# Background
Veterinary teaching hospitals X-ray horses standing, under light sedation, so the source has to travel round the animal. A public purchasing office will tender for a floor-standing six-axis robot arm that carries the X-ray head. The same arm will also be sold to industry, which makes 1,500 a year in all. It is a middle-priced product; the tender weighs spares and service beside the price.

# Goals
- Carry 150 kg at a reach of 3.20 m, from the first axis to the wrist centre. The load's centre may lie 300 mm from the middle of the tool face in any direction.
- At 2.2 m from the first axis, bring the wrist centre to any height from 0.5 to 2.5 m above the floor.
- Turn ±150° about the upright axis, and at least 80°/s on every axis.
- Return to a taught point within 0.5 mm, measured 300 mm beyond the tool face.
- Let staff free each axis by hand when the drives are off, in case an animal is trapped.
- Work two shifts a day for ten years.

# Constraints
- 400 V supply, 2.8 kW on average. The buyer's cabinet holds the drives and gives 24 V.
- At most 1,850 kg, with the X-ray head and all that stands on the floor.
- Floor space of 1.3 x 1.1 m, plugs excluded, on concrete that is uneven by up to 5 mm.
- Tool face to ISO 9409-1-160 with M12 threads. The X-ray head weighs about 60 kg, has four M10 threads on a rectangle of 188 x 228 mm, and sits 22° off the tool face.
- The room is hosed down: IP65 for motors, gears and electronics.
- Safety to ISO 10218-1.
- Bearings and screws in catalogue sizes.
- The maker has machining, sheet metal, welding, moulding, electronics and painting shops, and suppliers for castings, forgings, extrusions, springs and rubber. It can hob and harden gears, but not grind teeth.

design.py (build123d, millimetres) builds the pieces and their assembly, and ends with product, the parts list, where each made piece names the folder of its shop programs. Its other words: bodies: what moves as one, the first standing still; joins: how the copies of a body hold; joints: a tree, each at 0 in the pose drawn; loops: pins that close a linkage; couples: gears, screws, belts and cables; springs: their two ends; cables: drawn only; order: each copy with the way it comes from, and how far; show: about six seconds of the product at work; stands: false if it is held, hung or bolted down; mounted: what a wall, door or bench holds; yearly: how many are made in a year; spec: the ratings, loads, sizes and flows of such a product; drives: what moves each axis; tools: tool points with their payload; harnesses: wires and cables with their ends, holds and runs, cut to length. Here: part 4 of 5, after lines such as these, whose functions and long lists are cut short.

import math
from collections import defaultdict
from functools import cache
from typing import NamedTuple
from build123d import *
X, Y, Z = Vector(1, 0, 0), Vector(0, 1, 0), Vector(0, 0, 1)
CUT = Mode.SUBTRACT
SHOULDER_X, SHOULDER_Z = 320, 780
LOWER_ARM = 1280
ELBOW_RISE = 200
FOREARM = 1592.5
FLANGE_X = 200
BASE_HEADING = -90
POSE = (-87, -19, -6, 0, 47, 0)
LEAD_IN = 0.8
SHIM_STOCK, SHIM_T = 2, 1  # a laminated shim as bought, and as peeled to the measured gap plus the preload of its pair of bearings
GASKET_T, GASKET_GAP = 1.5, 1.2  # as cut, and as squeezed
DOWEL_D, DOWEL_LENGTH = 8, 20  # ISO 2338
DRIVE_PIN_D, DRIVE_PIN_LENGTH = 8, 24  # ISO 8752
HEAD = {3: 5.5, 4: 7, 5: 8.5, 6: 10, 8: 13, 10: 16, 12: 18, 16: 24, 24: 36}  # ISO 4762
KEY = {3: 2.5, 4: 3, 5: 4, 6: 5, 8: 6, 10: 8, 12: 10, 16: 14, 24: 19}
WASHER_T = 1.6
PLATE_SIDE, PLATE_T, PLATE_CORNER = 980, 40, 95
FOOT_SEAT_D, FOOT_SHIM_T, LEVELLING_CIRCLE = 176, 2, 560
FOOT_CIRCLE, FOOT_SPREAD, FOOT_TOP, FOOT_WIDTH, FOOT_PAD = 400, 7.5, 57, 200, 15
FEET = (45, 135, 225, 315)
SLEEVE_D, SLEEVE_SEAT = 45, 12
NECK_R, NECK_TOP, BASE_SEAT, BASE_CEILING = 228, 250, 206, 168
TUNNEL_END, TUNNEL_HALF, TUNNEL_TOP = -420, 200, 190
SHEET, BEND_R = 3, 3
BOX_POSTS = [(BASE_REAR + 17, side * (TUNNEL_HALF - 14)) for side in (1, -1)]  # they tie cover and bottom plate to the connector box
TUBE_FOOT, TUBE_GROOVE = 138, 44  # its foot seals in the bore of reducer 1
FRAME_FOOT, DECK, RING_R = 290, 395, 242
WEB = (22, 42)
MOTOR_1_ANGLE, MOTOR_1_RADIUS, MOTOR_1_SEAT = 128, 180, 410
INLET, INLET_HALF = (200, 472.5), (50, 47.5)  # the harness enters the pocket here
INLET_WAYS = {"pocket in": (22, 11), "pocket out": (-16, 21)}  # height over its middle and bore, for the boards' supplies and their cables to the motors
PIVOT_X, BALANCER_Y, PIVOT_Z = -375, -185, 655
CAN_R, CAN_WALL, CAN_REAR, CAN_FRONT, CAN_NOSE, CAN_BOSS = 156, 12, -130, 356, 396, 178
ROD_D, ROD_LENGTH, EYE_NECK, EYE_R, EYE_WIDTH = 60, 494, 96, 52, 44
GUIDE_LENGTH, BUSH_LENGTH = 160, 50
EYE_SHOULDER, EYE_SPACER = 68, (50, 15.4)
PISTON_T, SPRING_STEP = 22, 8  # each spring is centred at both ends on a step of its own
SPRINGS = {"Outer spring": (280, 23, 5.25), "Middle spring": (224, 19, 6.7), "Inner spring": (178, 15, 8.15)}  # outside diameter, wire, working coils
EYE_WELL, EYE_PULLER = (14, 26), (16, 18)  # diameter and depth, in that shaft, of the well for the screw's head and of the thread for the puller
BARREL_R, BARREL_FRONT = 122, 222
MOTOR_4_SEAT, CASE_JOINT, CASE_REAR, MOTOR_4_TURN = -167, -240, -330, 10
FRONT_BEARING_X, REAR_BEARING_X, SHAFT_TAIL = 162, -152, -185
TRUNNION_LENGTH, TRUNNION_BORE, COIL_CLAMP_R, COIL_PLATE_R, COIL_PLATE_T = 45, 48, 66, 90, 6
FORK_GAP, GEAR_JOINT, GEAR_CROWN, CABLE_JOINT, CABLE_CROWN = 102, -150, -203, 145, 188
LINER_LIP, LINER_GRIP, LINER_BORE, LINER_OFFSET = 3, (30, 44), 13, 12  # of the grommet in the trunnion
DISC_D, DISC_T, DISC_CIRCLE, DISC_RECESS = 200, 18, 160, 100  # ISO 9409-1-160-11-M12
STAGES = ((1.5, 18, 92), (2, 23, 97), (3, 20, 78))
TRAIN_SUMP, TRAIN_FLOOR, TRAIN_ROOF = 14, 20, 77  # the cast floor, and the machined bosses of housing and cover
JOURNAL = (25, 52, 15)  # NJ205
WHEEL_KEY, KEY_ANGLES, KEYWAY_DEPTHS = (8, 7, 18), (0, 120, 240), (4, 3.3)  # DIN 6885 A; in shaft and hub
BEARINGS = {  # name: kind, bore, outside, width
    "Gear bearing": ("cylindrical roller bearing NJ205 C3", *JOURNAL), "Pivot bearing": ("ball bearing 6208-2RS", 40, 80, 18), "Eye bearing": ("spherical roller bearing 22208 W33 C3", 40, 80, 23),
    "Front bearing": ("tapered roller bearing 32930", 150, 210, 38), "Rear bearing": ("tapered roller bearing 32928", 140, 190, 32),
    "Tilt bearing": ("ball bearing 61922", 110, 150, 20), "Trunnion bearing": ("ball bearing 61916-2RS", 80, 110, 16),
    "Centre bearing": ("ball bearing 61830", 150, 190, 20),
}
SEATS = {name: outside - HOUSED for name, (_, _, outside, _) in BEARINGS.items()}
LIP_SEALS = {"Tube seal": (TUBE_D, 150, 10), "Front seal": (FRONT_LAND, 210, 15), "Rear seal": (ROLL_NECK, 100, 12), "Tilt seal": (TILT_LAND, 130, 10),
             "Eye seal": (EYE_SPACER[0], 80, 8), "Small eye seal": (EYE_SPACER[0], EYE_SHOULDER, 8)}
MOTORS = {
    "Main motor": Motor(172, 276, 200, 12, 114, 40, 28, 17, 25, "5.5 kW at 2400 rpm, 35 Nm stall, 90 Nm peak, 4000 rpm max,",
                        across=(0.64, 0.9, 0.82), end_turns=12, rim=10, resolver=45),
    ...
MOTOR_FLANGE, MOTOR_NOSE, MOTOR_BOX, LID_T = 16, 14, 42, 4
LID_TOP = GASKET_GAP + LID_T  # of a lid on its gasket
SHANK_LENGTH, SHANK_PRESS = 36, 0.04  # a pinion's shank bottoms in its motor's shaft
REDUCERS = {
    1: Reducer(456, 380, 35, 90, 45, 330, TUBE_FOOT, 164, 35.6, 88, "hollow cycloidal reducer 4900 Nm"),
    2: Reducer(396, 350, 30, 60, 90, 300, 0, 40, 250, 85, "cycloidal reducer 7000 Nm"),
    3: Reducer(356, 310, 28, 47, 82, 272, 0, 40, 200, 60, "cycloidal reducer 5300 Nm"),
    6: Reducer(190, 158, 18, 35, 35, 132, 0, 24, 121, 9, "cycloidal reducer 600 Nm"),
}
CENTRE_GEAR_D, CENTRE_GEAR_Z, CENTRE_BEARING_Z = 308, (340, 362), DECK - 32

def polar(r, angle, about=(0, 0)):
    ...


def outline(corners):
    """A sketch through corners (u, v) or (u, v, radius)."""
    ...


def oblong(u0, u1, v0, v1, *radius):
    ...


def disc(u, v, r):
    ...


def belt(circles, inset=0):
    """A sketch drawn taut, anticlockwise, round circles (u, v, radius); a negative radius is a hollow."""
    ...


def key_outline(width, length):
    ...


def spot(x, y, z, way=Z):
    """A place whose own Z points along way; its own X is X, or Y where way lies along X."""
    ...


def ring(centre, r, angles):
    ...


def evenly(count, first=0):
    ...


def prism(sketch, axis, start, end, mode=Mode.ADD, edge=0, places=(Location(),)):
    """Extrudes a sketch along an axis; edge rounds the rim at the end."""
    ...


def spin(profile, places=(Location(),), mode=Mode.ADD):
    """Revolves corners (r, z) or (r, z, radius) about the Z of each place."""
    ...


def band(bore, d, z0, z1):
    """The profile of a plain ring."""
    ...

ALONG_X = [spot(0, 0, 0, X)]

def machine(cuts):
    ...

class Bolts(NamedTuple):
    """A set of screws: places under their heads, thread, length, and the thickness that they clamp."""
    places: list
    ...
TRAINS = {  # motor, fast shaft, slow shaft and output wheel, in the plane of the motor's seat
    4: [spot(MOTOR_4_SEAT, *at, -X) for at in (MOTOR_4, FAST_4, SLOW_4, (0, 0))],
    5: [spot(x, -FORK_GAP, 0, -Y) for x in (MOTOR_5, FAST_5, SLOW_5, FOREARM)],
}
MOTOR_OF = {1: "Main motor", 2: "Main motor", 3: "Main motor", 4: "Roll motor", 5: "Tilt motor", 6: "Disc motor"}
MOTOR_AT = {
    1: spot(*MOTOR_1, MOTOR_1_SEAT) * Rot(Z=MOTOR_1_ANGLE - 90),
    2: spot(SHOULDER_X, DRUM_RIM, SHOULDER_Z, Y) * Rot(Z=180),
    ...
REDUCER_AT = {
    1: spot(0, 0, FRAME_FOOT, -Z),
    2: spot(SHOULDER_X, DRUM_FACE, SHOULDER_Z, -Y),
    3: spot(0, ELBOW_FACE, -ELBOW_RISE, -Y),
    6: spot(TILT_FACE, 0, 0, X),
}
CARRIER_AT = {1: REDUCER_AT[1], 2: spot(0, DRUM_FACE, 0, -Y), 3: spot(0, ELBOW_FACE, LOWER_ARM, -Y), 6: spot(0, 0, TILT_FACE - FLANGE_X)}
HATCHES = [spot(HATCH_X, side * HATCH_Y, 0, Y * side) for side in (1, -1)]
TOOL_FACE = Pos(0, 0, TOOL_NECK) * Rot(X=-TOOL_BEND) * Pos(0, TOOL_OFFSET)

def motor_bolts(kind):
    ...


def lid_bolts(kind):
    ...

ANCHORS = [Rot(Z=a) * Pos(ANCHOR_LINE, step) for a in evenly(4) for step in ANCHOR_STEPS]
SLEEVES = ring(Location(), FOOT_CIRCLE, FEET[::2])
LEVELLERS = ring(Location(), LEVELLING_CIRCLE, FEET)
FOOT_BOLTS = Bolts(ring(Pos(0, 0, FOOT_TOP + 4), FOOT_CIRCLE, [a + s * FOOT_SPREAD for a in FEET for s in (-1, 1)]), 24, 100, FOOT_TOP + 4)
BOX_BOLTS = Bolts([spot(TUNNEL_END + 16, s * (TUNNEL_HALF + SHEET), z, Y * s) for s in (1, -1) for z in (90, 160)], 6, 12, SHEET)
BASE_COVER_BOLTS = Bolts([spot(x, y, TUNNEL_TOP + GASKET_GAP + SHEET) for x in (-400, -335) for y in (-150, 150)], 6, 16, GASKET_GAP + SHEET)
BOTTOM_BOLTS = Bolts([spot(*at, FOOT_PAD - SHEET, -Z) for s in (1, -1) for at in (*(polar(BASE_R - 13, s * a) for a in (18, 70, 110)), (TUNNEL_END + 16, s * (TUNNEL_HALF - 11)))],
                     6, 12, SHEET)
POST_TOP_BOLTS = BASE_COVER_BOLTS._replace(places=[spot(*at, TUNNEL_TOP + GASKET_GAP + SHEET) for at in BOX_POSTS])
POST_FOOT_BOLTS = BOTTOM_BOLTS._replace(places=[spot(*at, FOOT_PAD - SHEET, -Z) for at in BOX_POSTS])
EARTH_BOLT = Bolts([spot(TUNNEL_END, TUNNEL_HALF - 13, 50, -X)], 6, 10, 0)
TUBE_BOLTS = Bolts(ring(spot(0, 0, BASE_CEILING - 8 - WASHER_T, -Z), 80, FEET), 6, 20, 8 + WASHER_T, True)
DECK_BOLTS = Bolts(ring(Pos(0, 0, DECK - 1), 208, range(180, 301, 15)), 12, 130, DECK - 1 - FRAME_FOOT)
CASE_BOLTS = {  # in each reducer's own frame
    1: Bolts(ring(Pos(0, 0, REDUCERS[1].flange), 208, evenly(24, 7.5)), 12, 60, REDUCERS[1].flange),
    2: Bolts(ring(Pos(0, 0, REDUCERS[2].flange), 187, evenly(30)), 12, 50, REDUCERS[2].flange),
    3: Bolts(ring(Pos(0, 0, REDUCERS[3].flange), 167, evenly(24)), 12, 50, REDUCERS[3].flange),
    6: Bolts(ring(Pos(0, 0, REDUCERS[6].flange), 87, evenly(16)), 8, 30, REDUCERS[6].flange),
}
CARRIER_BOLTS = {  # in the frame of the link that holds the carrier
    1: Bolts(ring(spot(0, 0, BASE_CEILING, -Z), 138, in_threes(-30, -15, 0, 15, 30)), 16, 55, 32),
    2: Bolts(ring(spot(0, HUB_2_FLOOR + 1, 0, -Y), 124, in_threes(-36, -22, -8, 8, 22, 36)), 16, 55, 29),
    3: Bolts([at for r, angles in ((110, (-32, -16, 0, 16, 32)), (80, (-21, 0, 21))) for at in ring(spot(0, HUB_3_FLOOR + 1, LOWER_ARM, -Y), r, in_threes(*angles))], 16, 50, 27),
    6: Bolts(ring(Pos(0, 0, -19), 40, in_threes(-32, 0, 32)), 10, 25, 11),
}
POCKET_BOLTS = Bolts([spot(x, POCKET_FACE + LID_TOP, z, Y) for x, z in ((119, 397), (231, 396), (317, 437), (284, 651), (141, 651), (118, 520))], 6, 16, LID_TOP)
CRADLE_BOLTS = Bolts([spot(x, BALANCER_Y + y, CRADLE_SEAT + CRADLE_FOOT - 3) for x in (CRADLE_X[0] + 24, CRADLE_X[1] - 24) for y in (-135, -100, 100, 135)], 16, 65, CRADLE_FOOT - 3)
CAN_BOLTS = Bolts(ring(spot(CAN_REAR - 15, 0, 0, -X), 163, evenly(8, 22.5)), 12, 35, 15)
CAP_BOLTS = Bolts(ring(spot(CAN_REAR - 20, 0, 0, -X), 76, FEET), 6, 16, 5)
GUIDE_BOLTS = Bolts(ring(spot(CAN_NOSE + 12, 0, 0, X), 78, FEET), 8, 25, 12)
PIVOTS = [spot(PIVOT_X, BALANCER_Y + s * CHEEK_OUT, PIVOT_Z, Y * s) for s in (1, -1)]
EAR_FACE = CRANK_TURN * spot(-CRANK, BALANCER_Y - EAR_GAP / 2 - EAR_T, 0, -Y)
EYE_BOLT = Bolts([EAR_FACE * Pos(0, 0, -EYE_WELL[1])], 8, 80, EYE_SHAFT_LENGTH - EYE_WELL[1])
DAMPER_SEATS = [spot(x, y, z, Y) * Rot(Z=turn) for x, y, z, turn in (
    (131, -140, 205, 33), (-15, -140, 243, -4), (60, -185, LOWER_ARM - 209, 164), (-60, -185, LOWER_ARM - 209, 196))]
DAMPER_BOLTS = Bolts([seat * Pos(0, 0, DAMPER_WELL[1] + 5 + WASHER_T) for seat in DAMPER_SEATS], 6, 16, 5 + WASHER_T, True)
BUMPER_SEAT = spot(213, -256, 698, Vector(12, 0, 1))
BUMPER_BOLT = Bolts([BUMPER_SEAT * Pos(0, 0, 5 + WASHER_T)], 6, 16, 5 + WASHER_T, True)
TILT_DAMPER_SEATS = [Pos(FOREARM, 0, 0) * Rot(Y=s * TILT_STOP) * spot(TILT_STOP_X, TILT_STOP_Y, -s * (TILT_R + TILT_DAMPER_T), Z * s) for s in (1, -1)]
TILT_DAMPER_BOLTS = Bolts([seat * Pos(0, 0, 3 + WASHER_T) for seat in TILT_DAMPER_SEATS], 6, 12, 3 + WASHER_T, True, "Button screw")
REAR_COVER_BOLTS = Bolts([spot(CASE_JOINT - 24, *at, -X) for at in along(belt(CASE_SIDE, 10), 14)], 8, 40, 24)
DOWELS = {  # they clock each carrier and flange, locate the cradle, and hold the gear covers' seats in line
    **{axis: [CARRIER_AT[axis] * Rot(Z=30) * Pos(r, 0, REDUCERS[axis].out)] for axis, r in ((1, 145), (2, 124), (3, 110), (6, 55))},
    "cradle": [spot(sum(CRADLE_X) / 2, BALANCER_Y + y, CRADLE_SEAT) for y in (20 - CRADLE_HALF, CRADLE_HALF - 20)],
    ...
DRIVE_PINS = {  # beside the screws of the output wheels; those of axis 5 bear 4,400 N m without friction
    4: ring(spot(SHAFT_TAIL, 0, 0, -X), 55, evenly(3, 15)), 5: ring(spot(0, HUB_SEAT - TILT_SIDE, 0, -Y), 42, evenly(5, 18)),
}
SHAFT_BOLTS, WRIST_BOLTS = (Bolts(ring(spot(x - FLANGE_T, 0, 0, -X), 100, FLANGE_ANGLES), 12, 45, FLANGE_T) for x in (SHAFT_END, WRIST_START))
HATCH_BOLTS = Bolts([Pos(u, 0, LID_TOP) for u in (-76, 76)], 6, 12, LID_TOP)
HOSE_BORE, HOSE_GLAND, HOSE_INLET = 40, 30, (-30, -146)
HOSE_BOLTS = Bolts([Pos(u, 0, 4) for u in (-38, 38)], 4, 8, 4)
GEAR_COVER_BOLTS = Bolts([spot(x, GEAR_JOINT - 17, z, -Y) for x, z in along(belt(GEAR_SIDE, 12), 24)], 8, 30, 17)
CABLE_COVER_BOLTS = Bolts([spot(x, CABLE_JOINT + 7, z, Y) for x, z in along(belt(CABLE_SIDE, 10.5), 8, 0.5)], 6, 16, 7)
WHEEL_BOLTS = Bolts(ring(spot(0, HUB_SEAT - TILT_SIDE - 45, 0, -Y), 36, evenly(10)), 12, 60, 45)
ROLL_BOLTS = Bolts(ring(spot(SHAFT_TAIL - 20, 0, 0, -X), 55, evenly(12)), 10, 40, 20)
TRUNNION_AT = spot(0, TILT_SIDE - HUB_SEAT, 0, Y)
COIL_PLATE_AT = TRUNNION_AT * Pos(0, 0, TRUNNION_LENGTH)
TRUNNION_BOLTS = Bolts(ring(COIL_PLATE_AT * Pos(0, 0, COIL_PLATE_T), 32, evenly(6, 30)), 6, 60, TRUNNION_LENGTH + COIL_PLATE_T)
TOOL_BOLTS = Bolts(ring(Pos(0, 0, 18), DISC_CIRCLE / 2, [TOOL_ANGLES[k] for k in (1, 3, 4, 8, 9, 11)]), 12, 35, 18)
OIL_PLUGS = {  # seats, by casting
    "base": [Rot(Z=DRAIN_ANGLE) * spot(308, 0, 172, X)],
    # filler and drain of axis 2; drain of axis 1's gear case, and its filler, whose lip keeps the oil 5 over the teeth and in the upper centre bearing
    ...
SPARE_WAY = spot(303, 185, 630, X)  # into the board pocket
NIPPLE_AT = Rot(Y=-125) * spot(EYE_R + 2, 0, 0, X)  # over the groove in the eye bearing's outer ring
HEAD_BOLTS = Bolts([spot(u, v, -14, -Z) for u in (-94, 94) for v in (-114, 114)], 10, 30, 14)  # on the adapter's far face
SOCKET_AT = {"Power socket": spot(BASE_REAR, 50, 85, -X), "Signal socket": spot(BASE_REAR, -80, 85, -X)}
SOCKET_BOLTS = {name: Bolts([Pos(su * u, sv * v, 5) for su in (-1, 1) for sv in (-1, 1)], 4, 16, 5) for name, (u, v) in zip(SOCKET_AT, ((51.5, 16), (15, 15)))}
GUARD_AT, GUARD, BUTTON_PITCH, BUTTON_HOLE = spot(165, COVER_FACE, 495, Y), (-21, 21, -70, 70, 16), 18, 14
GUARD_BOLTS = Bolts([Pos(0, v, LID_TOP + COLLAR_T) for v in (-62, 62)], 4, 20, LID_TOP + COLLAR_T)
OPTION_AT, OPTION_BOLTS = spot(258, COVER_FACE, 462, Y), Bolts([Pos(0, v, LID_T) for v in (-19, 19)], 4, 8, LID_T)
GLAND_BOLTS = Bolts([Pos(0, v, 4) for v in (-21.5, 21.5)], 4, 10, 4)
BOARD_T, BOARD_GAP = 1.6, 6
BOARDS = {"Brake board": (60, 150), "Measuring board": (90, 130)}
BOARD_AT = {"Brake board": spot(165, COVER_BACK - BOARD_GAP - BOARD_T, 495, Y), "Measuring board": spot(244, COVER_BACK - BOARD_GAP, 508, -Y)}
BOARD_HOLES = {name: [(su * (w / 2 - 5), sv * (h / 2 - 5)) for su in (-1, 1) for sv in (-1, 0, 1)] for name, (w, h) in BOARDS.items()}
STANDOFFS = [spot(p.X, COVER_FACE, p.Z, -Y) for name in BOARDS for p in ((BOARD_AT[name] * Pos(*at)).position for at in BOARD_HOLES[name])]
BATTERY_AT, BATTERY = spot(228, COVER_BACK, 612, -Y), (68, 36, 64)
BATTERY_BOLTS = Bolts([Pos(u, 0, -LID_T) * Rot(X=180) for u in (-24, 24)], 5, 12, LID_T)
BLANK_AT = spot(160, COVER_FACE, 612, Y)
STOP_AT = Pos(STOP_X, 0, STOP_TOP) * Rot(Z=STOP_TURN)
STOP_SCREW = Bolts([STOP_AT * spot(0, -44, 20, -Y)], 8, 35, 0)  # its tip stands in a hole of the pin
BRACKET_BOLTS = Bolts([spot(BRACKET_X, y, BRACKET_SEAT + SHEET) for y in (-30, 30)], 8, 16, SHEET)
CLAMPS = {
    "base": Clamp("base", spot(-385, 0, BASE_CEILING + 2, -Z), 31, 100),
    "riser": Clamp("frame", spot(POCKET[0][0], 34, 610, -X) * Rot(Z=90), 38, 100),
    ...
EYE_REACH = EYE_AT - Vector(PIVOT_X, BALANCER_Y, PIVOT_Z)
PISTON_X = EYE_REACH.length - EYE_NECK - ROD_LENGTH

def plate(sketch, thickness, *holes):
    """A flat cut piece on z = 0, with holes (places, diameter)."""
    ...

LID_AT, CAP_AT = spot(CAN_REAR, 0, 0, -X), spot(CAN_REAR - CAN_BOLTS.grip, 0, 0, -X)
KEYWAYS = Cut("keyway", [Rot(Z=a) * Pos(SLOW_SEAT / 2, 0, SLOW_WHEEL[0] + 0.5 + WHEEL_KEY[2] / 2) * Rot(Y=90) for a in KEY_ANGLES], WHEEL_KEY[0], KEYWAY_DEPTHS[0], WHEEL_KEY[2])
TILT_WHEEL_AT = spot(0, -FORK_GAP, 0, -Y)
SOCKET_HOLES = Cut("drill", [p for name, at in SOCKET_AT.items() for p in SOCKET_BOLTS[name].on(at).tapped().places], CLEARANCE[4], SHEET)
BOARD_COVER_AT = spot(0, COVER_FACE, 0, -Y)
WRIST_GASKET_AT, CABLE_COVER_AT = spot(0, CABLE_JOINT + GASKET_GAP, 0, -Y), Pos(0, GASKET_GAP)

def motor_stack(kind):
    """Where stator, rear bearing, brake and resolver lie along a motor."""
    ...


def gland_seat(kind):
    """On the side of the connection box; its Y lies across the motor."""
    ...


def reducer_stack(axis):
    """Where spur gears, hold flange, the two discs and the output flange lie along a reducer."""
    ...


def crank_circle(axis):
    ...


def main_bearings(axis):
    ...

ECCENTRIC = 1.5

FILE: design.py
def make_input_gear(axis):
    # a reducer's input gear in the frame of its motor, without teeth
    r, nose, shank, end = REDUCERS[axis], -MOTOR_NOSE - 3, (MOTORS[MOTOR_OF[axis]].shank + SHANK_PRESS) / 2, SHANK_LENGTH - MOTOR_NOSE
    reach = (MOTOR_AT[axis].position - REDUCER_AT[axis].position).length + reducer_stack(axis)[0][1]
    teeth = [(r.sun / 2, -reach), (r.sun / 2, nose)]
    if axis == 1:
        low, high = (z - MOTOR_1_SEAT for z in CENTRE_GEAR_Z)
        pitch_r = MOTOR_1_RADIUS - CENTRE_GEAR_D / 2 - 0.3
        teeth = [(pitch_r, low), (pitch_r, high), (18, high), (18, nose)]
    with BuildPart() as part:
        spin([(0, teeth[0][1]), *teeth, (shank, nose, 2.5), (shank, end - LEAD_IN), (shank - LEAD_IN, end), (0, end)])
    return part.part


CENTRE_GEAR_FOOT = FRAME_FOOT - reducer_stack(1)[1][0]


def make_centre_gear_bearing():
    # the centre gear's lower bearing comes fitted in the carrier, under the cranks' wheels
    _, bore, _, width = BEARINGS["Centre bearing"]
    with BuildPart() as part:
        spin(band(bore + 0.06, SEATS["Centre bearing"], 0, width))
    return part.part


def make_centre_gear():
    # the hollow double gear of reducer 1, between a bearing in the frame and one in the carrier, without teeth
    r, (low, high), foot = REDUCERS[1], CENTRE_GEAR_Z, CENTRE_GEAR_FOOT
    with BuildPart() as part:
        spin([(r.hollow / 2, foot - 19), (75.01, foot - 19), (75.01, foot), (r.sun / 2, foot), (r.sun / 2, low), (CENTRE_GEAR_D / 2, low), (CENTRE_GEAR_D / 2, high), (CENTRE_GEAR_D / 2 - 16, high),
              (CENTRE_GEAR_D / 2 - 20, low + 9), (80, low + 9), (80, CENTRE_BEARING_Z), (75.01, CENTRE_BEARING_Z), (75.01, DECK - 14), (r.hollow / 2, DECK - 14)])
    return part.part


def make_bearing_ring(name, which):
    _, bore, outside, width = BEARINGS[name]
    race = bore + 0.55 * (outside - bore)
    with BuildPart() as part:
        spin(band(bore, race, 0, width) if which == "inner" else band(race + 0.1, outside, 0, width))
        chamfer(part.edges().filter_by(GeomType.CIRCLE).group_by(SortBy.RADIUS)[0 if which == "inner" else -1], 0.6)
    return part.part


def make_lip_seal(name):
    shaft, outside, width = (v / k for v, k in zip(LIP_SEALS[name], (2, 2, 1)))
    with BuildPart() as part:
        spin([(shaft + 1, 0), (outside + 0.15, 0), (outside + 0.15, width), (outside - 2.5, width), (outside - 2.5, 2.5), (shaft + 3, 2.5), (shaft + 2, width - 1), (shaft - 0.3, width - 3)])
    return part.part


def make_o_ring(seat):
    with BuildPart() as part:
        Torus((seat - 5) / 2 + 1.5, 1.5)
    return part.part


def make_ring(bore, outside, height):
    """Washers, shims, sleeves, bushes, caps, studs, dowels and standoffs."""
    with BuildPart() as part:
        spin(band(bore, outside, 0, height))
    return part.part


def hexagon(across):
    return outline([polar(across / math.sqrt(3), a) for a in evenly(6)])


def make_screw(size, length):
    r, head = size / 2, HEAD[size] / 2
    with BuildPart() as part:
        spin([(0, -length), (r - 0.6, -length), (r, 0.6 - length), (r, 0), (head, 0), (head, 0.9 * size), (head - 0.09 * size, size), (0, size)])
        prism(hexagon(KEY[size]), Z, 0.45 * size, size, CUT)
    return part.part


def make_button_screw(length):
    """ISO 7380, M6."""
    with BuildPart() as part:
        spin([(0, -length), (2.4, -length), (3, 0.6 - length), (3, 0), (5.25, 0), (5.25, 0.8), (3.4, 3.3, 2), (0, 3.3)])
        prism(hexagon(4), Z, 1, 3.3, CUT)
    return part.part


def make_levelling_screw():
    """ISO 4026, M20."""
    with BuildPart() as part:
        spin([(0, -PLATE_T), (7.5, -PLATE_T), (10, 2.5 - PLATE_T), (10, -1.5), (8.5, 0), (0, 0)])
        prism(hexagon(10), Z, -12, 0, CUT)
    return part.part


def make_wheel_key():
    width, height, length = WHEEL_KEY
    return plate(key_outline(width, length), height)


def make_nut(size, across, height):
    with BuildPart() as part:
        prism(hexagon(across), Z, 0, height)
        spin([(size / 2, 0), (across / 2, 0), (0.6 * across, 0.08 * across), (0.6 * across, height - 0.08 * across), (across / 2, height), (size / 2, height)], mode=Mode.INTERSECT)
    return part.part


def make_lock_nut():
    """ISO 10511, M4."""
    with BuildPart() as part:
        add(make_nut(4, 7, 3.2))
        spin([(2, 3.2), (3.3, 3.2), (2.8, 5), (2, 5)])
    return part.part


def make_oil_plug(thread):
    """DIN 908."""
    with BuildPart() as part:
        spin([(0, -12), (thread / 2, -12), (thread / 2, 0), (thread / 2 + 3, 0), (thread / 2 + 3, 5, 1), (0, 5)])
        prism(hexagon(round(thread / 2)), Z, -2, 5, CUT)
    return part.part


def make_grease_nipple():
    """DIN 71412 A, M6."""
    with BuildPart() as part:
        spin([(0, -5.5), (3, -5.5), (3, 3), (2.2, 6), (3.25, 7.5), (3.25, 8.5), (2, 10), (0, 10)])
        prism(hexagon(7), Z, 0, 3)
    return part.part


def make_blanking_plug():
    with BuildPart() as part:
        spin([(0, -8), (9.5, -8), (10.8, -LID_T - 0.5), (10.2, -LID_T), (10.2, 0), (13, 0), (13, 4, 2), (0, 4)])
    return part.part


def make_power_socket():
    with BuildPart() as part:
        prism(oblong(-58, 58, -28, 28, 4), Z, 0, 5)
        prism(oblong(-45, 45, -25, 25, 5), Z, 5, 30)
        prism(oblong(-41, 41, -22, 22, 3), Z, -14, 0)
        prism(oblong(-41, 41, -21, 21, 3), Z, 14, 30, CUT)
        machine([SOCKET_BOLTS["Power socket"].clear()])
    return part.part


def make_signal_socket():
    with BuildPart() as part:
        prism(oblong(-20, 20, -20, 20, 4), Z, 0, 5)
        spin([(0, -14), (14, -14), (14, 5), (11.5, 5), (11.5, 24), (9.5, 24), (9.5, 10), (0, 10)])
        machine([SOCKET_BOLTS["Signal socket"].clear()])
    return part.part


def make_battery():
    """The cells' case, with two threaded inserts in its foot."""
    with BuildPart() as part:
        with BuildSketch():
            RectangleRounded(*BATTERY[:2], 12)
        extrude(amount=BATTERY[2])
        machine([BATTERY_BOLTS.tapped()])
    return part.part


def make_clamp(clamp):
    with BuildPart() as part:
        prism(disc(0, clamp.height, clamp.bore / 2 + 4), X, -10, 10)
        if clamp.inside:
            prism(oblong(-18, 18, -8, 8, 3), Z, 0, 18)
            prism(oblong(-8, 8, -5, 5), Z, 18, clamp.height)
            machine([clamp.bolts.seen_from(clamp.seat).tapped()])
        else:
            prism(hexagon(13), Z, 0, clamp.height)
            spin(band(0, 8, -10, 0))
        prism(disc(0, clamp.height, clamp.bore / 2), X, -20, 20, CUT)
    return part.part


def make_hose_gland():
    with BuildPart() as part:
        prism(belt([(38, 0, 9), (0, 0, 31), (-38, 0, 9), (0, 0, 31)]), Z, 0, HOSE_BOLTS.grip)
        spin([(0, 0), (28, 0), (28, HOSE_GLAND, 3), (0, HOSE_GLAND)])
        machine([HOSE_BOLTS.clear()])
    return part.part


def make_xray_generator():
    with BuildPart() as part:
        prism(oblong(-110, 110, -130, 130, 14), Z, 0, 275, edge=10)
        prism(oblong(-85, 85, 55, 175, 8), X, 110, 118, edge=3)
        prism(oblong(-55, 55, 205, 245, 6), X, 110, 122, edge=3)
        spin(band(0, 24, 275, 283), [Pos(0, v) for v in (-58, 58)])
        prism(disc(*HOSE_INLET, 26), Z, 2, 150, edge=8)
        machine([HEAD_BOLTS.tapped()])
    return part.part


def make_xray_tube():
    with BuildPart() as part:
        spin([(0, -285), (86, -285, 10), (86, -170), (80, -165), (80, 120), (86, 125), (86, 195, 10), (62, 200), (60, 230, 10), (0, 230)], [spot(-196, 0, 150, Y)])
        prism(oblong(-110, 110, 80, 220, 8), X, -110, -290)
        prism(oblong(-280, 215, 50, 250, 12), X, -290, -306, edge=4)  # collimator plate
    return part.part


# ================================================================ boards, bare
def bare_board(name):
    width, height = BOARDS[name]
    return plate(oblong(-width / 2, width / 2, -height / 2, height / 2), BOARD_T, ([Pos(*at) for at in BOARD_HOLES[name]], 3.2))


def make_brake_board():
    return bare_board("Brake board")


def make_measuring_board():
    return bare_board("Measuring board")


FRAMES = {"base": Pos(0, 0, PLATE_T) * Rot(Z=BASE_HEADING)}
FRAMES["frame"] = FRAMES["base"] * Rot(Z=POSE[0])
FRAMES["lower arm"] = FRAMES["frame"] * Pos(SHOULDER_X, 0, SHOULDER_Z) * Rot(Y=POSE[1])
FRAMES["elbow"] = FRAMES["lower arm"] * Pos(0, 0, LOWER_ARM) * Rot(Y=POSE[2]) * Pos(0, 0, ELBOW_RISE)
FRAMES["forearm"] = FRAMES["elbow"] * Rot(X=POSE[3])
FRAMES["tilt"] = FRAMES["forearm"] * Pos(FOREARM, 0, 0) * Rot(Y=POSE[4])
FRAMES["flange"] = FRAMES["tilt"] * spot(FLANGE_X, 0, 0, X) * Rot(Z=POSE[5])
LINKS = list(FRAMES)
FRAMES["balancer"] = FRAMES["frame"] * Pos(PIVOT_X, BALANCER_Y, PIVOT_Z) * Rot(Y=-math.degrees(math.atan2(EYE_REACH.Z, EYE_REACH.X)))
FRAMES["rod"] = FRAMES["balancer"] * Pos(EYE_REACH.length, 0, 0)
MOTOR_LINK = {1: "frame", 2: "frame", 3: "elbow", 4: "elbow", 5: "forearm", 6: "tilt"}
CARRIER_LINK = {1: "base", 2: "lower arm", 3: "lower arm", 6: "flange"}
FRAMES |= {f"rotor {axis}": FRAMES[link] * MOTOR_AT[axis] for axis, link in MOTOR_LINK.items()}
FRAMES |= {f"{name} shaft {axis}": FRAMES[MOTOR_LINK[axis]] * TRAINS[axis][k] for axis in TRAINS for k, name in ((1, "fast"), (2, "slow"))}
FRAMES["centre gear"] = FRAMES["frame"]

# ================================================================ copies, in the order of assembly
PLACES, BODIES, JOINS, ORDER = defaultdict(list), {name: [] for name in FRAMES}, [], []
BENCHES = [ORDER]


def point(body, *at):
    return [round(v, 3) for v in (FRAMES[body] * Pos(*at)).position]


def heading(frame, way=Z):
    return [round(v, 7) for v in (frame * Pos(way)).position - frame.position]


def place(piece, body, at=Location(), frame=None):
    """Adds a copy to a body, at a place in that body's frame or in the frame named."""
    PLACES[piece].append(FRAMES[frame or body] * at)
    BODIES[body].append(f"{piece}-{len(PLACES[piece])}")
    return BODIES[body][-1]


def where(copy):
    piece, _, number = copy.rpartition("-")
    return PLACES[piece][int(number) - 1]


def put(*copies, way=Z, travel=60, into=None):
    """A step of the order: the copies come from way, in the first one's own frame; into names what they are pressed in."""
    BENCHES[-1].append({"put": list(copies)} | ({"from": heading(where(copies[0]), way), "travel": travel} if BENCHES[-1] else {}))
    if into:
        JOINS.append([copies[0], into, "press"])
    return copies[0]


def open_bench():
    BENCHES.append([])


def close_bench(name, way, travel):
    """What was built aside goes in as one, from way."""
    steps = BENCHES.pop()
    BENCHES[-1] += [{"group": name, "steps": steps}, {"put": [f"@{name}"], "from": way, "travel": travel}]


def slide_in(copy, *moves):
    """A step of the order with several moves, from the copy's place outward."""
    BENCHES[-1].append({"put": [copy], "path": list(moves)})
    return copy

def screw_in(bolts, body, beside=None, above=2):
    """beside: the screws stand in a recess, and come in sideways toward that frame's Z.  above: where their tips start."""
    if beside:
        for at in bolts.places:
            offset = (beside.inverse() * at).position
            slide_in(place(bolts.piece, body, at), heading(FRAMES[body] * at, Z * (bolts.length + 2)),
                     heading(FRAMES[body] * beside, Vector(offset.X, offset.Y, 0) * 4))
        return
    if bolts.sleeved:
        for piece, below in ((f"Sleeve M{bolts.size}x{bolts.grip - WASHER_T:g}", bolts.grip), (f"Washer M{bolts.size}", WASHER_T)):
            put(*(place(piece, body, at * Pos(0, 0, -below)) for at in bolts.places), travel=bolts.length + 8)
    by_way = defaultdict(list)
    for at in bolts.places:
        by_way[tuple(round(v, 3) + 0 for v in heading(at))].append(place(bolts.piece, body, at))
    for screws in by_way.values():
        put(*screws, travel=bolts.length + above)


def fit_bearing(name, outer_body, inner_body, at, frame, seat=None, journal=None, way=Z, travel=60):
    # a roller bearing that comes apart goes in ring by ring, and large inner rings go on warm; here both rings are one step
    outer, inner = place(f"{name} outer", outer_body, at, frame), place(f"{name} inner", inner_body, at, frame)
    put(outer, inner, way=way, travel=travel)
    JOINS.extend([[outer, seat, "press"], [inner, journal, "press"]])


def fit_o_ring(seat, body, at, frame=None):
    put(place(f"O-ring {seat - 5}x3", body, at, frame), way=-Z, travel=220)


def fit_plugs(casting, body, piece="Oil plug"):
    for at in OIL_PLUGS[casting]:
        put(place(piece, body, at), travel=20)


def fit_dowels(joint, body, holder):
    for at in DOWELS[joint]:
        put(place("Cover dowel" if joint in TRAINS else "Joint dowel", body, at * Pos(0, 0, -DOWEL_LENGTH / 2 - 1)), travel=25, into=holder)


def fit_drive_pins(axis, body, holder):
    for at in DRIVE_PINS[axis]:
        put(place("Drive pin", body, at * Pos(0, 0, -DRIVE_PIN_LENGTH / 2)), travel=90, into=holder)


CLAMP_COPY, MOTOR_COPY, GLAND_COPY, MESHES = {}, {}, {}, {}


def fit_clamp(name, body, *way_out):
    clamp = CLAMPS[name]
    CLAMP_COPY[name] = place(clamp.piece, body, clamp.seat)
    if clamp.inside:
        slide_in(CLAMP_COPY[name], *(heading(FRAMES[body], Vector(move)) for move in way_out))
        screw_in(clamp.bolts, body)
    else:
        put(CLAMP_COPY[name], travel=14)


def fit_reducer(axis):
    """The reducer goes onto the link that carries its motor, as one unit with its O-ring and dowel."""
    name, link, carried, at, turn = f"Reducer {axis}", MOTOR_LINK[axis], CARRIER_LINK[axis], REDUCER_AT[axis], CARRIER_AT[axis]
    open_bench()
    put(place(f"{name} carrier", carried, turn), place(f"{name} case", link, at),
        *(place(f"{name} main bearing", link, at * Pos(0, 0, z)) for z in main_bearings(axis)[1]),
        *(place(f"{name} disc", carried, turn * Pos(throw, 0, span[0])) for span, throw in zip(reducer_stack(axis)[2:4], (ECCENTRIC, -ECCENTRIC))),
        *(place(f"{name} crank", carried, p) for p in ring(turn, crank_circle(axis), evenly(3, 30))),
        *([place("Reducer 1 gear bearing", carried, spot(0, 0, CENTRE_GEAR_FOOT, -Z))] if axis == 1 else []))
    fit_o_ring(REDUCERS[axis].body, link, at * Pos(0, 0, -8))
    fit_dowels(axis, carried, f"{name} carrier-1")  # the carrier stands on three posts, between the cranks' gears
    close_bench(name.lower(), heading(FRAMES[link] * at), 400)
    screw_in(CASE_BOLTS[axis].on(at), link)


def fit_motor(axis, pinion_turn=0):
    """The motor takes its pinion and O-ring on the bench, and goes in along its shaft."""
    kind, link, rotor = MOTOR_OF[axis], MOTOR_LINK[axis], f"rotor {axis}"
    parts = {which: place(f"{kind} {which}", link, frame=rotor) for which in ("housing", "stator", "brake", "resolver")} | {"rotor": place(f"{kind} rotor", rotor)}
    open_bench()
    put(*parts.values(), *(place(f"{kind} bearing", link, Pos(0, 0, z), rotor) for z in (0, motor_stack(kind)[1][0])))
    # the motor's maker presses the pinion into the bare rotor, so that no force goes through the bearings
    pinion = place("Motor pinion", rotor, TRAINS[axis][0] * Rot(Z=pinion_turn), link) if axis in TRAINS else place(f"Reducer {axis} input gear", rotor)
    MOTOR_COPY[axis] = parts | {"pinion": put(pinion, way=Z if axis in TRAINS else -Z, into=parts["rotor"])}
    fit_o_ring(MOTORS[kind].pilot, link, Pos(0, 0, -4), rotor)
    close_bench(f"motor {axis}", heading(FRAMES[rotor]), 450)
    screw_in(motor_bolts(kind).on(MOTOR_AT[axis]), link)


def meshing_turn(wheel, stage, pinion):
    """The turn of a pinion, about Z of its place, at which its teeth lie in the gaps of the wheel."""
    _, few, many = stage
    to_pinion, to_wheel = (math.degrees(math.atan2(p.Y, p.X)) for p in ((wheel.inverse() * pinion).position, (pinion.inverse() * wheel).position))
    return to_wheel + (to_pinion * many / 360 + 0.5) % 1 * 360 / few


def fit_train(axis, housing, cover, output):
    """Both intermediate shafts of a spur train with their wheels and bearings, and the cover's dowels; gives the turn of the motor's pinion."""
    link, shafts, wheel, turns = MOTOR_LINK[axis], {}, where(output), {}
    for name, stage in (("Slow", STAGES[2]), ("Fast", STAGES[1])):
        frame = FRAMES[f"{name.lower()} shaft {axis}"]
        turns[name] = Rot(Z=meshing_turn(wheel, stage, frame))
        wheel = frame * turns[name]
    for name in ("Fast", "Slow"):
        body = f"{name.lower()} shaft {axis}"
        open_bench()
        shaft = put(place(f"{name} shaft", body, turns[name]))
        for at in KEYWAYS.places * (name == "Slow"):
            put(place("Wheel key", body, turns[name] * at * Pos(0, 0, -KEYWAYS.depth)), travel=20)
        shafts[name] = shaft, put(place(f"{name} wheel", body, turns[name]), way=Z if name == "Slow" else -Z, into=shaft)
        fit_bearing("Gear bearing", link, body, Pos(0, 0, TRAIN_FLOOR - JOURNAL[2]), body, housing, shaft, -Z)
        close_bench(body, heading(FRAMES[body]), 150)
    for name, (shaft, _) in shafts.items():
        body = f"{name.lower()} shaft {axis}"
        fit_bearing("Gear bearing", link, body, Pos(0, 0, TRAIN_ROOF), body, cover, shaft)
    fit_dowels(axis, link, housing)
    MESHES[axis] = (shafts["Slow"][0], output), (shafts["Fast"][0], shafts["Slow"][1]), shafts["Fast"][1]
    return meshing_turn(wheel, STAGES[0], FRAMES[link] * TRAINS[axis][0])


def build_foot():
    """Frame, reducer 1 and base are joined upside down, and then set on the floor plate."""
    put(place("Floor plate", "base", Pos(0, 0, -PLATE_T)))
    put(*(place("Levelling screw", "base", p) for p in LEVELLERS))
    for piece, z in (("Anchor stud", 45), ("Anchor washer", 0), ("Anchor nut", 3)):
        put(*(place(piece, "base", p * Pos(0, 0, z)) for p in ANCHORS), travel=100)
    put(*(place("Guide sleeve", "base", p * Pos(0, 0, -SLEEVE_SEAT)) for p in SLEEVES))
    put(*(place("Foot shim", "base", Rot(Z=a) * Pos(0, 0, -FOOT_SHIM_T)) for a in FEET))
    open_bench()
    put(place("Frame", "frame"))
    put(place("Tube seal", "frame", spot(0, 0, DECK, -Z)), travel=120, into="Frame-1")
    open_bench()
    gear = put(place("Reducer 1 centre gear", "centre gear"))
    fit_bearing("Centre bearing", "frame", "centre gear", Pos(0, 0, CENTRE_BEARING_Z), "frame", "Frame-1", gear)
    close_bench("centre gear", [0, 0, -1], 120)  # the frame's seat is warm, and takes the outer ring without force
    fit_reducer(1)
    screw_in(DECK_BOLTS, "frame")
    put(place("Stop pin", "frame", STOP_AT), way=-Z)
    screw_in(STOP_SCREW, "frame")
    put(place("Base", "base"), way=-Z, travel=150)
    screw_in(CARRIER_BOLTS[1], "base")
    open_bench()
    put(place("Protection tube", "base", Pos(0, 0, BASE_CEILING)))
    fit_o_ring(TUBE_FOOT, "base", spot(0, 0, BASE_CEILING + TUBE_GROOVE, -Z))
    close_bench("tube", [0, 0, -1], 420)
    screw_in(TUBE_BOLTS, "base")
    fit_clamp("base", "base")
    put(place("Bottom plate", "base", Pos(0, 0, FOOT_PAD - SHEET)), way=-Z)
    screw_in(BOTTOM_BOLTS, "base")
    put(*(place("Box post", "base", Pos(*at)) for at in BOX_POSTS), travel=20)
    screw_in(POST_FOOT_BOLTS, "base")
    close_bench("foot", [0, 0, 1], 200)
    for at in FOOT_BOLTS.places:
        slide_in(place("Foot washer", "base", at * Pos(0, 0, -4)), [0, 0, 80], heading(FRAMES["base"], Vector(at.position.X, at.position.Y, 0)))
    screw_in(FOOT_BOLTS, "base", Location())
    put(place("Connector box", "base"), way=-X, travel=100)
    screw_in(BOX_BOLTS, "base")
    for name, at in SOCKET_AT.items():
        put(place(name, "base", at))
        screw_in(SOCKET_BOLTS[name].on(at), "base")
    put(*(place("Lock nut", "base", at * Pos(0, 0, -SHEET) * Rot(X=180)) for at in SOCKET_HOLES.places), travel=20)
    screw_in(EARTH_BOLT, "base")
    fit_plugs("base", "base")
    fit_plugs("frame", "frame")
    put(place("Pocket plug", "frame", SPARE_WAY), travel=20)
    fit_clamp("riser", "frame")
    fit_clamp("deck", "frame")
    put(place("Pocket grommet", "frame", spot(INLET[0], WEB[1] + 4, INLET[1], -Y)), way=-Z, travel=240, into="Frame-1")


def build_lower_arm():
    fit_reducer(2)
    put(place("Lower arm", "lower arm"), way=-Y, travel=300)
    screw_in(CARRIER_BOLTS[2], "lower arm")
    fit_clamp("arm low", "lower arm", (0, 45, 0), (-70, 0, -320), (0, -200, 0))
    fit_clamp("arm high", "lower arm", (0, 6, 0), (0, 0, 110), (0, -200, 0))
    for at in DAMPER_SEATS:
        put(place("Damper", "lower arm", at), travel=20)
    screw_in(DAMPER_BOLTS, "lower arm")
    put(place("Bumper", "lower arm", BUMPER_SEAT))
    screw_in(BUMPER_BOLT, "lower arm")
    fit_motor(1)
    fit_motor(2)


def build_balancer():
    """The springs are loaded in a press; a distance tool keeps the rod out until the eye shaft is in."""
    fit_dowels("cradle", "frame", "Frame-1")
    put(place("Cradle", "frame"))
    screw_in(CRADLE_BOLTS, "frame", above=260)
    open_bench()
    put(place("Balancer housing", "balancer"))
    guide = put(place("Balancer guide", "balancer", spot(CAN_NOSE, 0, 0, X)), travel=220)
    screw_in(GUIDE_BOLTS, "balancer")
    for x in (CAN_NOSE - GUIDE_LENGTH, CAN_NOSE + 10 - BUSH_LENGTH):
        put(place("Guide bush", "balancer", spot(x, 0, 0, X)), travel=220, into=guide)
    for k, piece in enumerate(SPRINGS):
        put(place(piece, "balancer", spot(PISTON_X + k * SPRING_STEP, 0, 0, X)), way=-Z, travel=500)
    put(place("Balancer rod", "rod", spot(PISTON_X, 0, 0, X), "balancer"), way=-Z, travel=600)
    put(place("Balancer piston", "rod", spot(PISTON_X, 0, 0, X), "balancer"), way=-Z, travel=80)
    put(place("Piston nut", "rod", spot(PISTON_X - PISTON_T, 0, 0, -X), "balancer"))
    put(place("Balancer eye", "rod"), way=X)
    put(place("Balancer lid", "balancer", LID_AT))
    screw_in(CAN_BOLTS, "balancer")
    put(place("Balancer cap", "balancer", CAP_AT))
    screw_in(CAP_BOLTS, "balancer")
    fit_bearing("Eye bearing", "rod", "lower arm", spot(0, 11.5, 0, -Y), "rod", "Balancer eye-1", "Eye shaft-1")
    for side, seal in ((1, "Small eye seal"), (-1, "Eye seal")):  # the lips keep the spacers centred until the shaft is in
        put(place(seal, "rod", spot(0, side * EYE_WIDTH / 2, 0, Y * -side)), way=-Z, into="Balancer eye-1")
        put(place("Eye spacer", "lower arm", spot(0, side * (11.5 + EYE_SPACER[1]), 0, Y * -side), "rod"), way=-Z)
    put(place("Grease nipple", "rod", NIPPLE_AT), travel=10)
    close_bench("balancer", heading(FRAMES["balancer"], -X), 700)
    for k, at in enumerate(PIVOTS, 1):
        open_bench()
        pin = put(place("Pivot pin", "balancer", at * Pos(0, 0, -14), "frame"), into="Balancer housing-1")
        fit_bearing("Pivot bearing", "frame", "balancer", at * Pos(0, 0, -32), "frame", "Cradle-1", pin, -Z)
        close_bench(f"pivot {k}", heading(FRAMES["frame"] * at), 80)  # a stepped drift bears on the pin's head and the outer ring at once
    for at in PIVOTS:
        put(place("Pivot cap", "frame", at * Pos(0, 0, -8)), into="Cradle-1")
    put(place("Eye shaft", "lower arm", EAR_FACE), travel=120, into="Lower arm-1")
    screw_in(EYE_BOLT, "lower arm", above=EYE_WELL[1] + 2)


def build_elbow():
    open_bench()
    housing, shaft = put(place("Elbow housing", "elbow")), "Arm shaft-1"
    fit_bearing("Front bearing", "elbow", "forearm", spot(FRONT_BEARING_X, 0, 0, X), "elbow", housing, shaft)
    put(place("Front seal", "elbow", spot(BARREL_FRONT, 0, 0, -X)), way=-Z, into=housing)
    open_bench()
    put(place("Arm shaft", "forearm"))
    put(place("Wear ring", "forearm", *ALONG_X), way=-Z, travel=420, into=shaft)
    close_bench("arm shaft", heading(FRAMES["forearm"], X), 520)
    fit_bearing("Rear bearing", "elbow", "forearm", spot(REAR_BEARING_X, 0, 0, -X), "elbow", housing, shaft, travel=130)
    put(place("Roll shim", "forearm", spot(SHAFT_TAIL + SHIM_T, 0, 0, -X)), travel=100)
    fit_drive_pins(4, "forearm", shaft)
    wheel = put(place("Roll wheel", "forearm", TRAINS[4][3]), travel=100)
    screw_in(ROLL_BOLTS, "forearm")
    pinion_turn = fit_train(4, housing, "Rear cover-1", wheel)
    open_bench()
    put(place("Rear cover", "elbow"))
    put(place("Rear seal", "elbow", spot(MOTOR_4_SEAT - TRAIN_ROOF - 12, 0, 0, X)), into="Rear cover-1")
    fit_plugs("rear cover", "elbow", "Small oil plug")
    close_bench("rear cover", heading(FRAMES["elbow"], -X), 80)
    screw_in(REAR_COVER_BOLTS, "elbow")
    fit_reducer(3)
    fit_plugs("elbow", "elbow")
    fit_motor(3)
    fit_motor(4, pinion_turn)
    open_bench()
    put(place("Cable bracket", "elbow"))
    fit_clamp("bracket", "elbow")
    put(place("Clamp nut", "elbow", CLAMPS["bracket"].seat * Pos(0, 0, -SHEET) * Rot(X=180)), travel=12)
    close_bench("cable bracket", heading(FRAMES["elbow"]), 60)
    screw_in(BRACKET_BOLTS, "elbow")
    fit_clamp("case", "elbow")
    close_bench("upper arm", heading(FRAMES["elbow"], Y), 300)
    screw_in(CARRIER_BOLTS[3], "lower arm")
    fit_clamp("shaft", "forearm", (0, 25, 0), (200, 0, 0))
    fit_dowels("extender", "forearm", shaft)
    put(place("Extender", "forearm"), way=X)
    screw_in(SHAFT_BOLTS, "forearm", *ALONG_X)
    fit_clamp("extender", "forearm", (0, 0, -25), (150, 0, 0))
    fit_dowels("wrist", "forearm", "Extender-1")


def build_wrist():
    open_bench()
    housing = put(place("Wrist housing", "forearm"))
    for at in TILT_DAMPER_SEATS:
        put(place("Tilt damper", "forearm", at), travel=20)
    for at in TILT_DAMPER_BOLTS.places:
        screw_in(TILT_DAMPER_BOLTS._replace(places=[at]), "forearm")
    put(place("Tilt seal", "forearm", spot(FOREARM, -FORK_GAP + 11, 0, -Y)), travel=80, into=housing)
    open_bench()
    put(place("Tilt housing", "tilt"))
    fit_reducer(6)
    fit_motor(6)
    fit_plugs("tilt", "tilt", "Small oil plug")
    put(place("Turning disc", "flange"))
    screw_in(CARRIER_BOLTS[6], "flange")
    close_bench("tilt housing", heading(FRAMES["forearm"], X), 350)
    fit_drive_pins(5, "tilt", "Tilt housing-1")
    open_bench()
    wheel = put(place("Tilt wheel", "tilt", TILT_WHEEL_AT))
    fit_bearing("Tilt bearing", "forearm", "tilt", spot(FOREARM, -FORK_GAP, 0, -Y), "forearm", housing, wheel, -Z)
    close_bench("tilt wheel", heading(FRAMES["forearm"], -Y), 90)  # the fork's two seats are warm, and take the outer rings without force
    screw_in(WHEEL_BOLTS, "tilt")
    open_bench()
    trunnion = put(place("Trunnion", "tilt", TRUNNION_AT))
    put(place("Tilt shim", "tilt", spot(0, FORK_GAP + 20, 0, Y)), way=-Z)
    fit_bearing("Trunnion bearing", "forearm", "tilt", spot(FOREARM, FORK_GAP + 4, 0, Y), "forearm", housing, trunnion, -Z)
    close_bench("trunnion", heading(FRAMES["forearm"], Y), 80)
    put(place("Coil plate", "tilt", COIL_PLATE_AT))
    screw_in(TRUNNION_BOLTS, "tilt")
    fit_clamp("coil plate", "tilt")
    pinion_turn = fit_train(5, housing, "Gear cover-1", wheel)
    put(place("Gear cover", "forearm"), way=-Y, travel=80)
    screw_in(GEAR_COVER_BOLTS, "forearm")
    fit_plugs("wrist", "forearm", "Small oil plug")
    fit_motor(5, pinion_turn)
    fit_clamp("cheek", "forearm")
    close_bench("wrist", heading(FRAMES["forearm"], X), 100)
    screw_in(WRIST_BOLTS, "forearm", *ALONG_X)

def close_up():
    """With the harness drawn in: glands, boards, lids, covers and the tool."""
    put(place("Trunnion grommet", "tilt", COIL_PLATE_AT * Pos(0, 0, COIL_PLATE_T + LINER_LIP) * Rot(Z=45) * Rot(X=180)), way=-Z, into="Trunnion-1")
    for axis, kind in MOTOR_OF.items():
        at = MOTOR_AT[axis] * gland_seat(kind)
        GLAND_COPY[axis] = put(place(f"Motor gland {MOTORS[kind].gland}", MOTOR_LINK[axis], at), travel=15)
        screw_in(GLAND_BOLTS.on(at), MOTOR_LINK[axis])
    put(place("Box gasket", "base", Pos(0, 0, TUNNEL_TOP)))
    put(place("Base cover", "base", Pos(0, 0, TUNNEL_TOP + GASKET_GAP)))
    screw_in(BASE_COVER_BOLTS, "base")
    screw_in(POST_TOP_BOLTS, "base")
    put(place("Pocket gasket", "frame", BOARD_COVER_AT * Pos(0, 0, LID_T)), way=-Z)
    open_bench()
    cover = put(place("Board cover", "frame", BOARD_COVER_AT))
    for at in STANDOFFS:
        put(place("Standoff", "frame", at), way=-Z, travel=20, into=cover)
    put(place("Brake board", "frame", BOARD_AT["Brake board"]), way=-Z)
    put(place("Measuring board", "frame", BOARD_AT["Measuring board"]))
    screw_in(Bolts([at * Pos(0, 0, LID_T + BOARD_GAP + BOARD_T) for at in STANDOFFS], 3, 8, BOARD_T), "frame")
    put(place("Battery", "frame", BATTERY_AT))
    screw_in(BATTERY_BOLTS.on(BATTERY_AT), "frame")
    put(place("Button membrane", "frame", GUARD_AT))
    put(place("Button guard", "frame", GUARD_AT * Pos(0, 0, GASKET_GAP)))
    put(place("Guard collar", "frame", GUARD_AT * Pos(0, 0, LID_TOP)))
    screw_in(GUARD_BOLTS.on(GUARD_AT), "frame")
    put(place("Option cover", "frame", OPTION_AT))
    screw_in(OPTION_BOLTS.on(OPTION_AT), "frame")
    put(place("Blanking plug", "frame", BLANK_AT), into=cover)
    close_bench("boards", heading(FRAMES["frame"], Y), 200)
    screw_in(POCKET_BOLTS, "frame")
    for axis, kind in MOTOR_OF.items():
        for which, z in (("gasket", 0), ("lid", GASKET_GAP)):
            put(place(f"{kind} {which}", MOTOR_LINK[axis], MOTOR_AT[axis] * Pos(0, 0, MOTORS[kind].length + z)), travel=15)
        screw_in(lid_bolts(kind).on(MOTOR_AT[axis]), MOTOR_LINK[axis])
    for piece, at in zip(("Hatch cover", "Hose hatch"), HATCHES):
        put(place("Hatch gasket", "forearm", at))
        put(place(piece, "forearm", at * Pos(0, 0, GASKET_GAP)))
        screw_in(HATCH_BOLTS.on(at), "forearm")
    put(place("Hose gland", "forearm", HATCHES[1] * Pos(0, 0, LID_TOP)))
    screw_in(HOSE_BOLTS.on(HATCHES[1] * Pos(0, 0, LID_TOP)), "forearm")
    put(place("Wrist gasket", "forearm", WRIST_GASKET_AT), way=-Z)
    put(place("Cable cover", "forearm", CABLE_COVER_AT), way=Y)
    screw_in(CABLE_COVER_BOLTS.on(CABLE_COVER_AT), "forearm")
    put(place("Tool dowel", "flange", Pos(0, DISC_CIRCLE / 2, -12)), into="Turning disc-1")
    put(place("Centring ring", "flange", Pos(0, 0, -8)))
    put(place("Tool adapter", "flange"))
    screw_in(TOOL_BOLTS, "flange")
    put(place("X-ray generator", "flange", TOOL_FACE), place("X-ray tube", "flange", TOOL_FACE))
    screw_in(HEAD_BOLTS.on(TOOL_FACE), "flange", TOOL_FACE)


for stage in (build_foot, build_lower_arm, build_balancer, build_elbow, build_wrist, close_up):
    stage()


# ================================================================ wiring
BRAKE_AMPS = {1: 0.9, 2: 0.9, 3: 0.9, 4: 0.7, 5: 0.6, 6: 0.4}
BRAKE_SUPPLY = ["+24V_BU", "GND", "BRAKE", "PTC0", "PTC6"]
SERIAL_LINK = ["+24V", "GND", "TX+", "TX-", "RX+", "RX-", "SCREEN"]


def brake_nets(axis):
    return [f"BRAKE{axis}", "GND", f"PTC{axis - 1}", f"PTC{axis}"]


def resolver_nets(axis):
    return ["EXC+", "EXC-", f"SIN{axis}+", f"SIN{axis}-", f"COS{axis}+", f"COS{axis}-", "SCREEN"]


# Supplies, all from the controller's cabinet through the two sockets of the base:
#   drives: three phases and earth to each motor, 400 V; at stall torque 14 A for motors 1 to 3, 6 A for 4 and 5, 3.5 A for 6, three times that for seconds
#   BRAKE: 24 V, 4.4 A, through the brake board's diodes to all six brakes
#   +24V_BU: 24 V, 4.4 A, on pins 11 and 12, for the six release buttons
#   +24V: 24 V, 0.3 A, for the measuring board, which feeds and reads the six resolvers; its 7.2 V battery keeps the turn counts, on 0.4 mA
#   PTC0 to PTC6: the six motors' thermistors in series, read by the controller
# The cabinet fuses BRAKE and +24V_BU with 5 A each and limits each drive's current; the measuring board and the battery have their own fuses.
# The stop buttons are the cabinet's: two contactors there take away drive power and BRAKE; the coils empty into 38 V clamps, and springs close the brakes.
# The motor cables' screens are gripped all round, in the motors' glands and on the power socket's frame. Each signal cable has three twisted pairs;
# its screen goes by a drain wire and a pin of its own to the measuring board, and on through the signal socket to the cabinet's earth.
# All cables are of the torsion grade, for 360 degrees a metre each way. The stretches along axes 1 and 4 take 333 and 217; the whole free runs 181 and 165.
POWER_CABLES = {"Main motor": (4, 11.9, 14), "Roll motor": (1, 8, 6), "Tilt motor": (1, 8, 6), "Disc motor": (0.5, 6.6, 3.5)}  # mm2, across, amps
PHASE_PINS = {1: 1, 2: 5, 3: 16, 4: 20, 5: 24, 6: 28}  # the first of each motor's four pins in the power socket
COLOURS = ("red", "blue", "white", "brown", "yellow", "green", "bare")
SIGNAL_CABLE = "6x0.14 screened twisted-pair robot cable"


def power_nets(axis):
    return [f"U{axis}", f"V{axis}", f"W{axis}", "PE"]


def plug(copy, kind, at, out, row, **more):
    """An end of the harness, given in the frame of the copy that has the socket."""
    frame = where(copy)
    return {"on": copy, "by": kind, "at": [round(v, 3) for v in (frame * Pos(at)).position], "out": heading(frame, out), "row": heading(frame, row)} | more


def hold(frame, way=X, **more):
    return {"at": [round(v, 3) for v in frame.position], "along": heading(frame, way)} | more


def via(body, *points):
    return [point(body, *at) for at in points]


def tied(*run):
    return {"via": list(run), "cover": "ties"}


def cable(kind, across, start, end, nets, amps, colours=COLOURS):
    """start and end: the end's name and the first of its pins."""
    cores = [[net, str(start[1] + k), str(end[1] + k), colour, 0.01 if net.startswith(("PTC", "PE")) else amps] for k, (net, colour) in enumerate(zip(nets, colours))]
    return {"kind": kind, "d": across, "from": start[0], "to": end[0], "cores": cores}


ENDS = {
    "power": plug("Power socket-1", "heavy-duty", (0, 0, -14), -Z, X, amps=25, mm2=4),
    "signal": plug("Signal socket-1", "Micro-Fit 2x4", (0, 0, -14), -Z, X),
    **{f"{board} J{k}": {"board": f"{board} board-1", "ref": f"J{k}"} for board in ("Brake", "Measuring") for k in (1, 2, 3)},
}
HOLDS = {name: hold(where(copy) * Pos(0, 0, CLAMPS[name].height), by=copy) for name, copy in CLAMP_COPY.items() if name != "shaft"} | {
    **{name: hold(where("Pocket grommet-1") * Pos(0, v, 8), -Z, by="Pocket grommet-1") for name, (v, _) in INLET_WAYS.items()},
    "trunnion": hold(where("Trunnion grommet-1") * Pos(LINER_OFFSET, 0, sum(LINER_GRIP) / 2), Z, by="Trunnion grommet-1", after="Trunnion grommet-1"),
}
# The extender's clamp is closed on the harness through the tube's open end. The tails are then drawn past motor 5 as the wrist goes on.
WITH_WRIST = {"after": "@wrist"}
HOLDS["cheek"] |= WITH_WRIST
HOLDS["coil plate"] |= WITH_WRIST
# Axis 5 winds and unwinds a coil of 1.7 turns in the cable cheek, like a clock spring: the cables flex as on R 58 and twist 20 degrees each way
TILT_COIL = [(x, y, z) for k, y in enumerate((145, 144, 145, 148, 153, 157, 159, 161, 163)) for x, z in [polar(78, 60 * k - 90, (FOREARM, 0))]]
CABLES = [cable("5x1 robot cable", 7.6, ("power", 11), ("Brake J1", 1), BRAKE_SUPPLY, sum(BRAKE_AMPS.values())),
          cable(SIGNAL_CABLE, 5, ("signal", 1), ("Measuring J1", 1), SERIAL_LINK, 0.3)]
RUNS = [
    ["power", 185, "base"],
    ["signal", 245, "base"],
    ["base", 940, *via("base", (-130, 0, 62), (-20, 0, 120), (0, 0, 260)), "riser"],
    # all that comes from base and boards enters the riser's clamp from below, and leaves it on top
    tied("pocket out", 385, *via("frame", (185, -28, 450), (115, -58, 448), (45, -25, 490)), "riser"),
    tied("riser", 420, *via("frame", (45, 10, 668), (88, -12, 620), (125, -22, 545), (180, -18, 500)), "pocket in"),
    tied("riser", 365, *via("frame", (35, 78, 680), (80, 150, 676), (52, 212, 666)), "gland 1"),
    tied("riser", 500, *via("frame", (15, 90, 695), (65, 215, 700), (133, 316, 745)), "gland 2"),
    tied("riser", 475, *via("frame", (62, -14, 696), (120, -56, 620), (165, -62, 505)), "deck"),
    *(["pocket in" if k == 1 else "pocket out", 260, f"{board} J{k}"] for board in ("Brake", "Measuring") for k in (1, 2, 3)),
    ["deck", 850, *via("frame", (200, -270, 470), (260, -350, 600), (315, -340, 780)), "arm low"],
    tied("arm low", 750, "arm high"),
    ["arm high", 930, *via("lower arm", (0, -350, 1200), (-20, -385, 1330)), *via("elbow", (60, -280, 90), (170, -60, 178)), "bracket"],
    ["bracket", 530, *via("elbow", (190, 185, 90), (185, 160, -120), (150, 145, -195)), "gland 3"],
    ["bracket", 565, *via("elbow", (185, 200, 100), (160, 245, -120), (115, 255, -175)), "gland 4"],
    tied("bracket", 720, *via("elbow", (180, 195, 100), (130, 215, -100), (-20, 235, -180)), "case"),
    ["case", 1815, *via("elbow", (-350, 215, -175), (-445, 100, -100), (-395, 5, -8), (-260, 0, 0), (500, 0, 0), (620, 0, 0)), "extender"],
    tied("extender", 545, *via("forearm", (1150, 40, 55), (1243, 95, 78), (1335, 120, 68), (1372, 123, 30)), "gland 5"),
    tied("extender", 490, *via("forearm", (1150, 40, -55), (1243, 100, -78), (1340, 142, -68)), "cheek"),
    {"via": ["cheek", 890, *via("forearm", *TILT_COIL), "coil plate"], "cover": "braid"},
    {"via": ["coil plate", 150, *via("tilt", (2, 140, -12), (-28, 160, -14), (-56, 165, 6)), "trunnion"], "cover": "braid"},
    {"via": ["trunnion", 340, *via("tilt", (-35, 58, -6), (-85, 66, -18), (-97, 80, -68), (-93, 40, -110), (-89, 3, -82)), "gland 6"], "cover": "braid"},
]
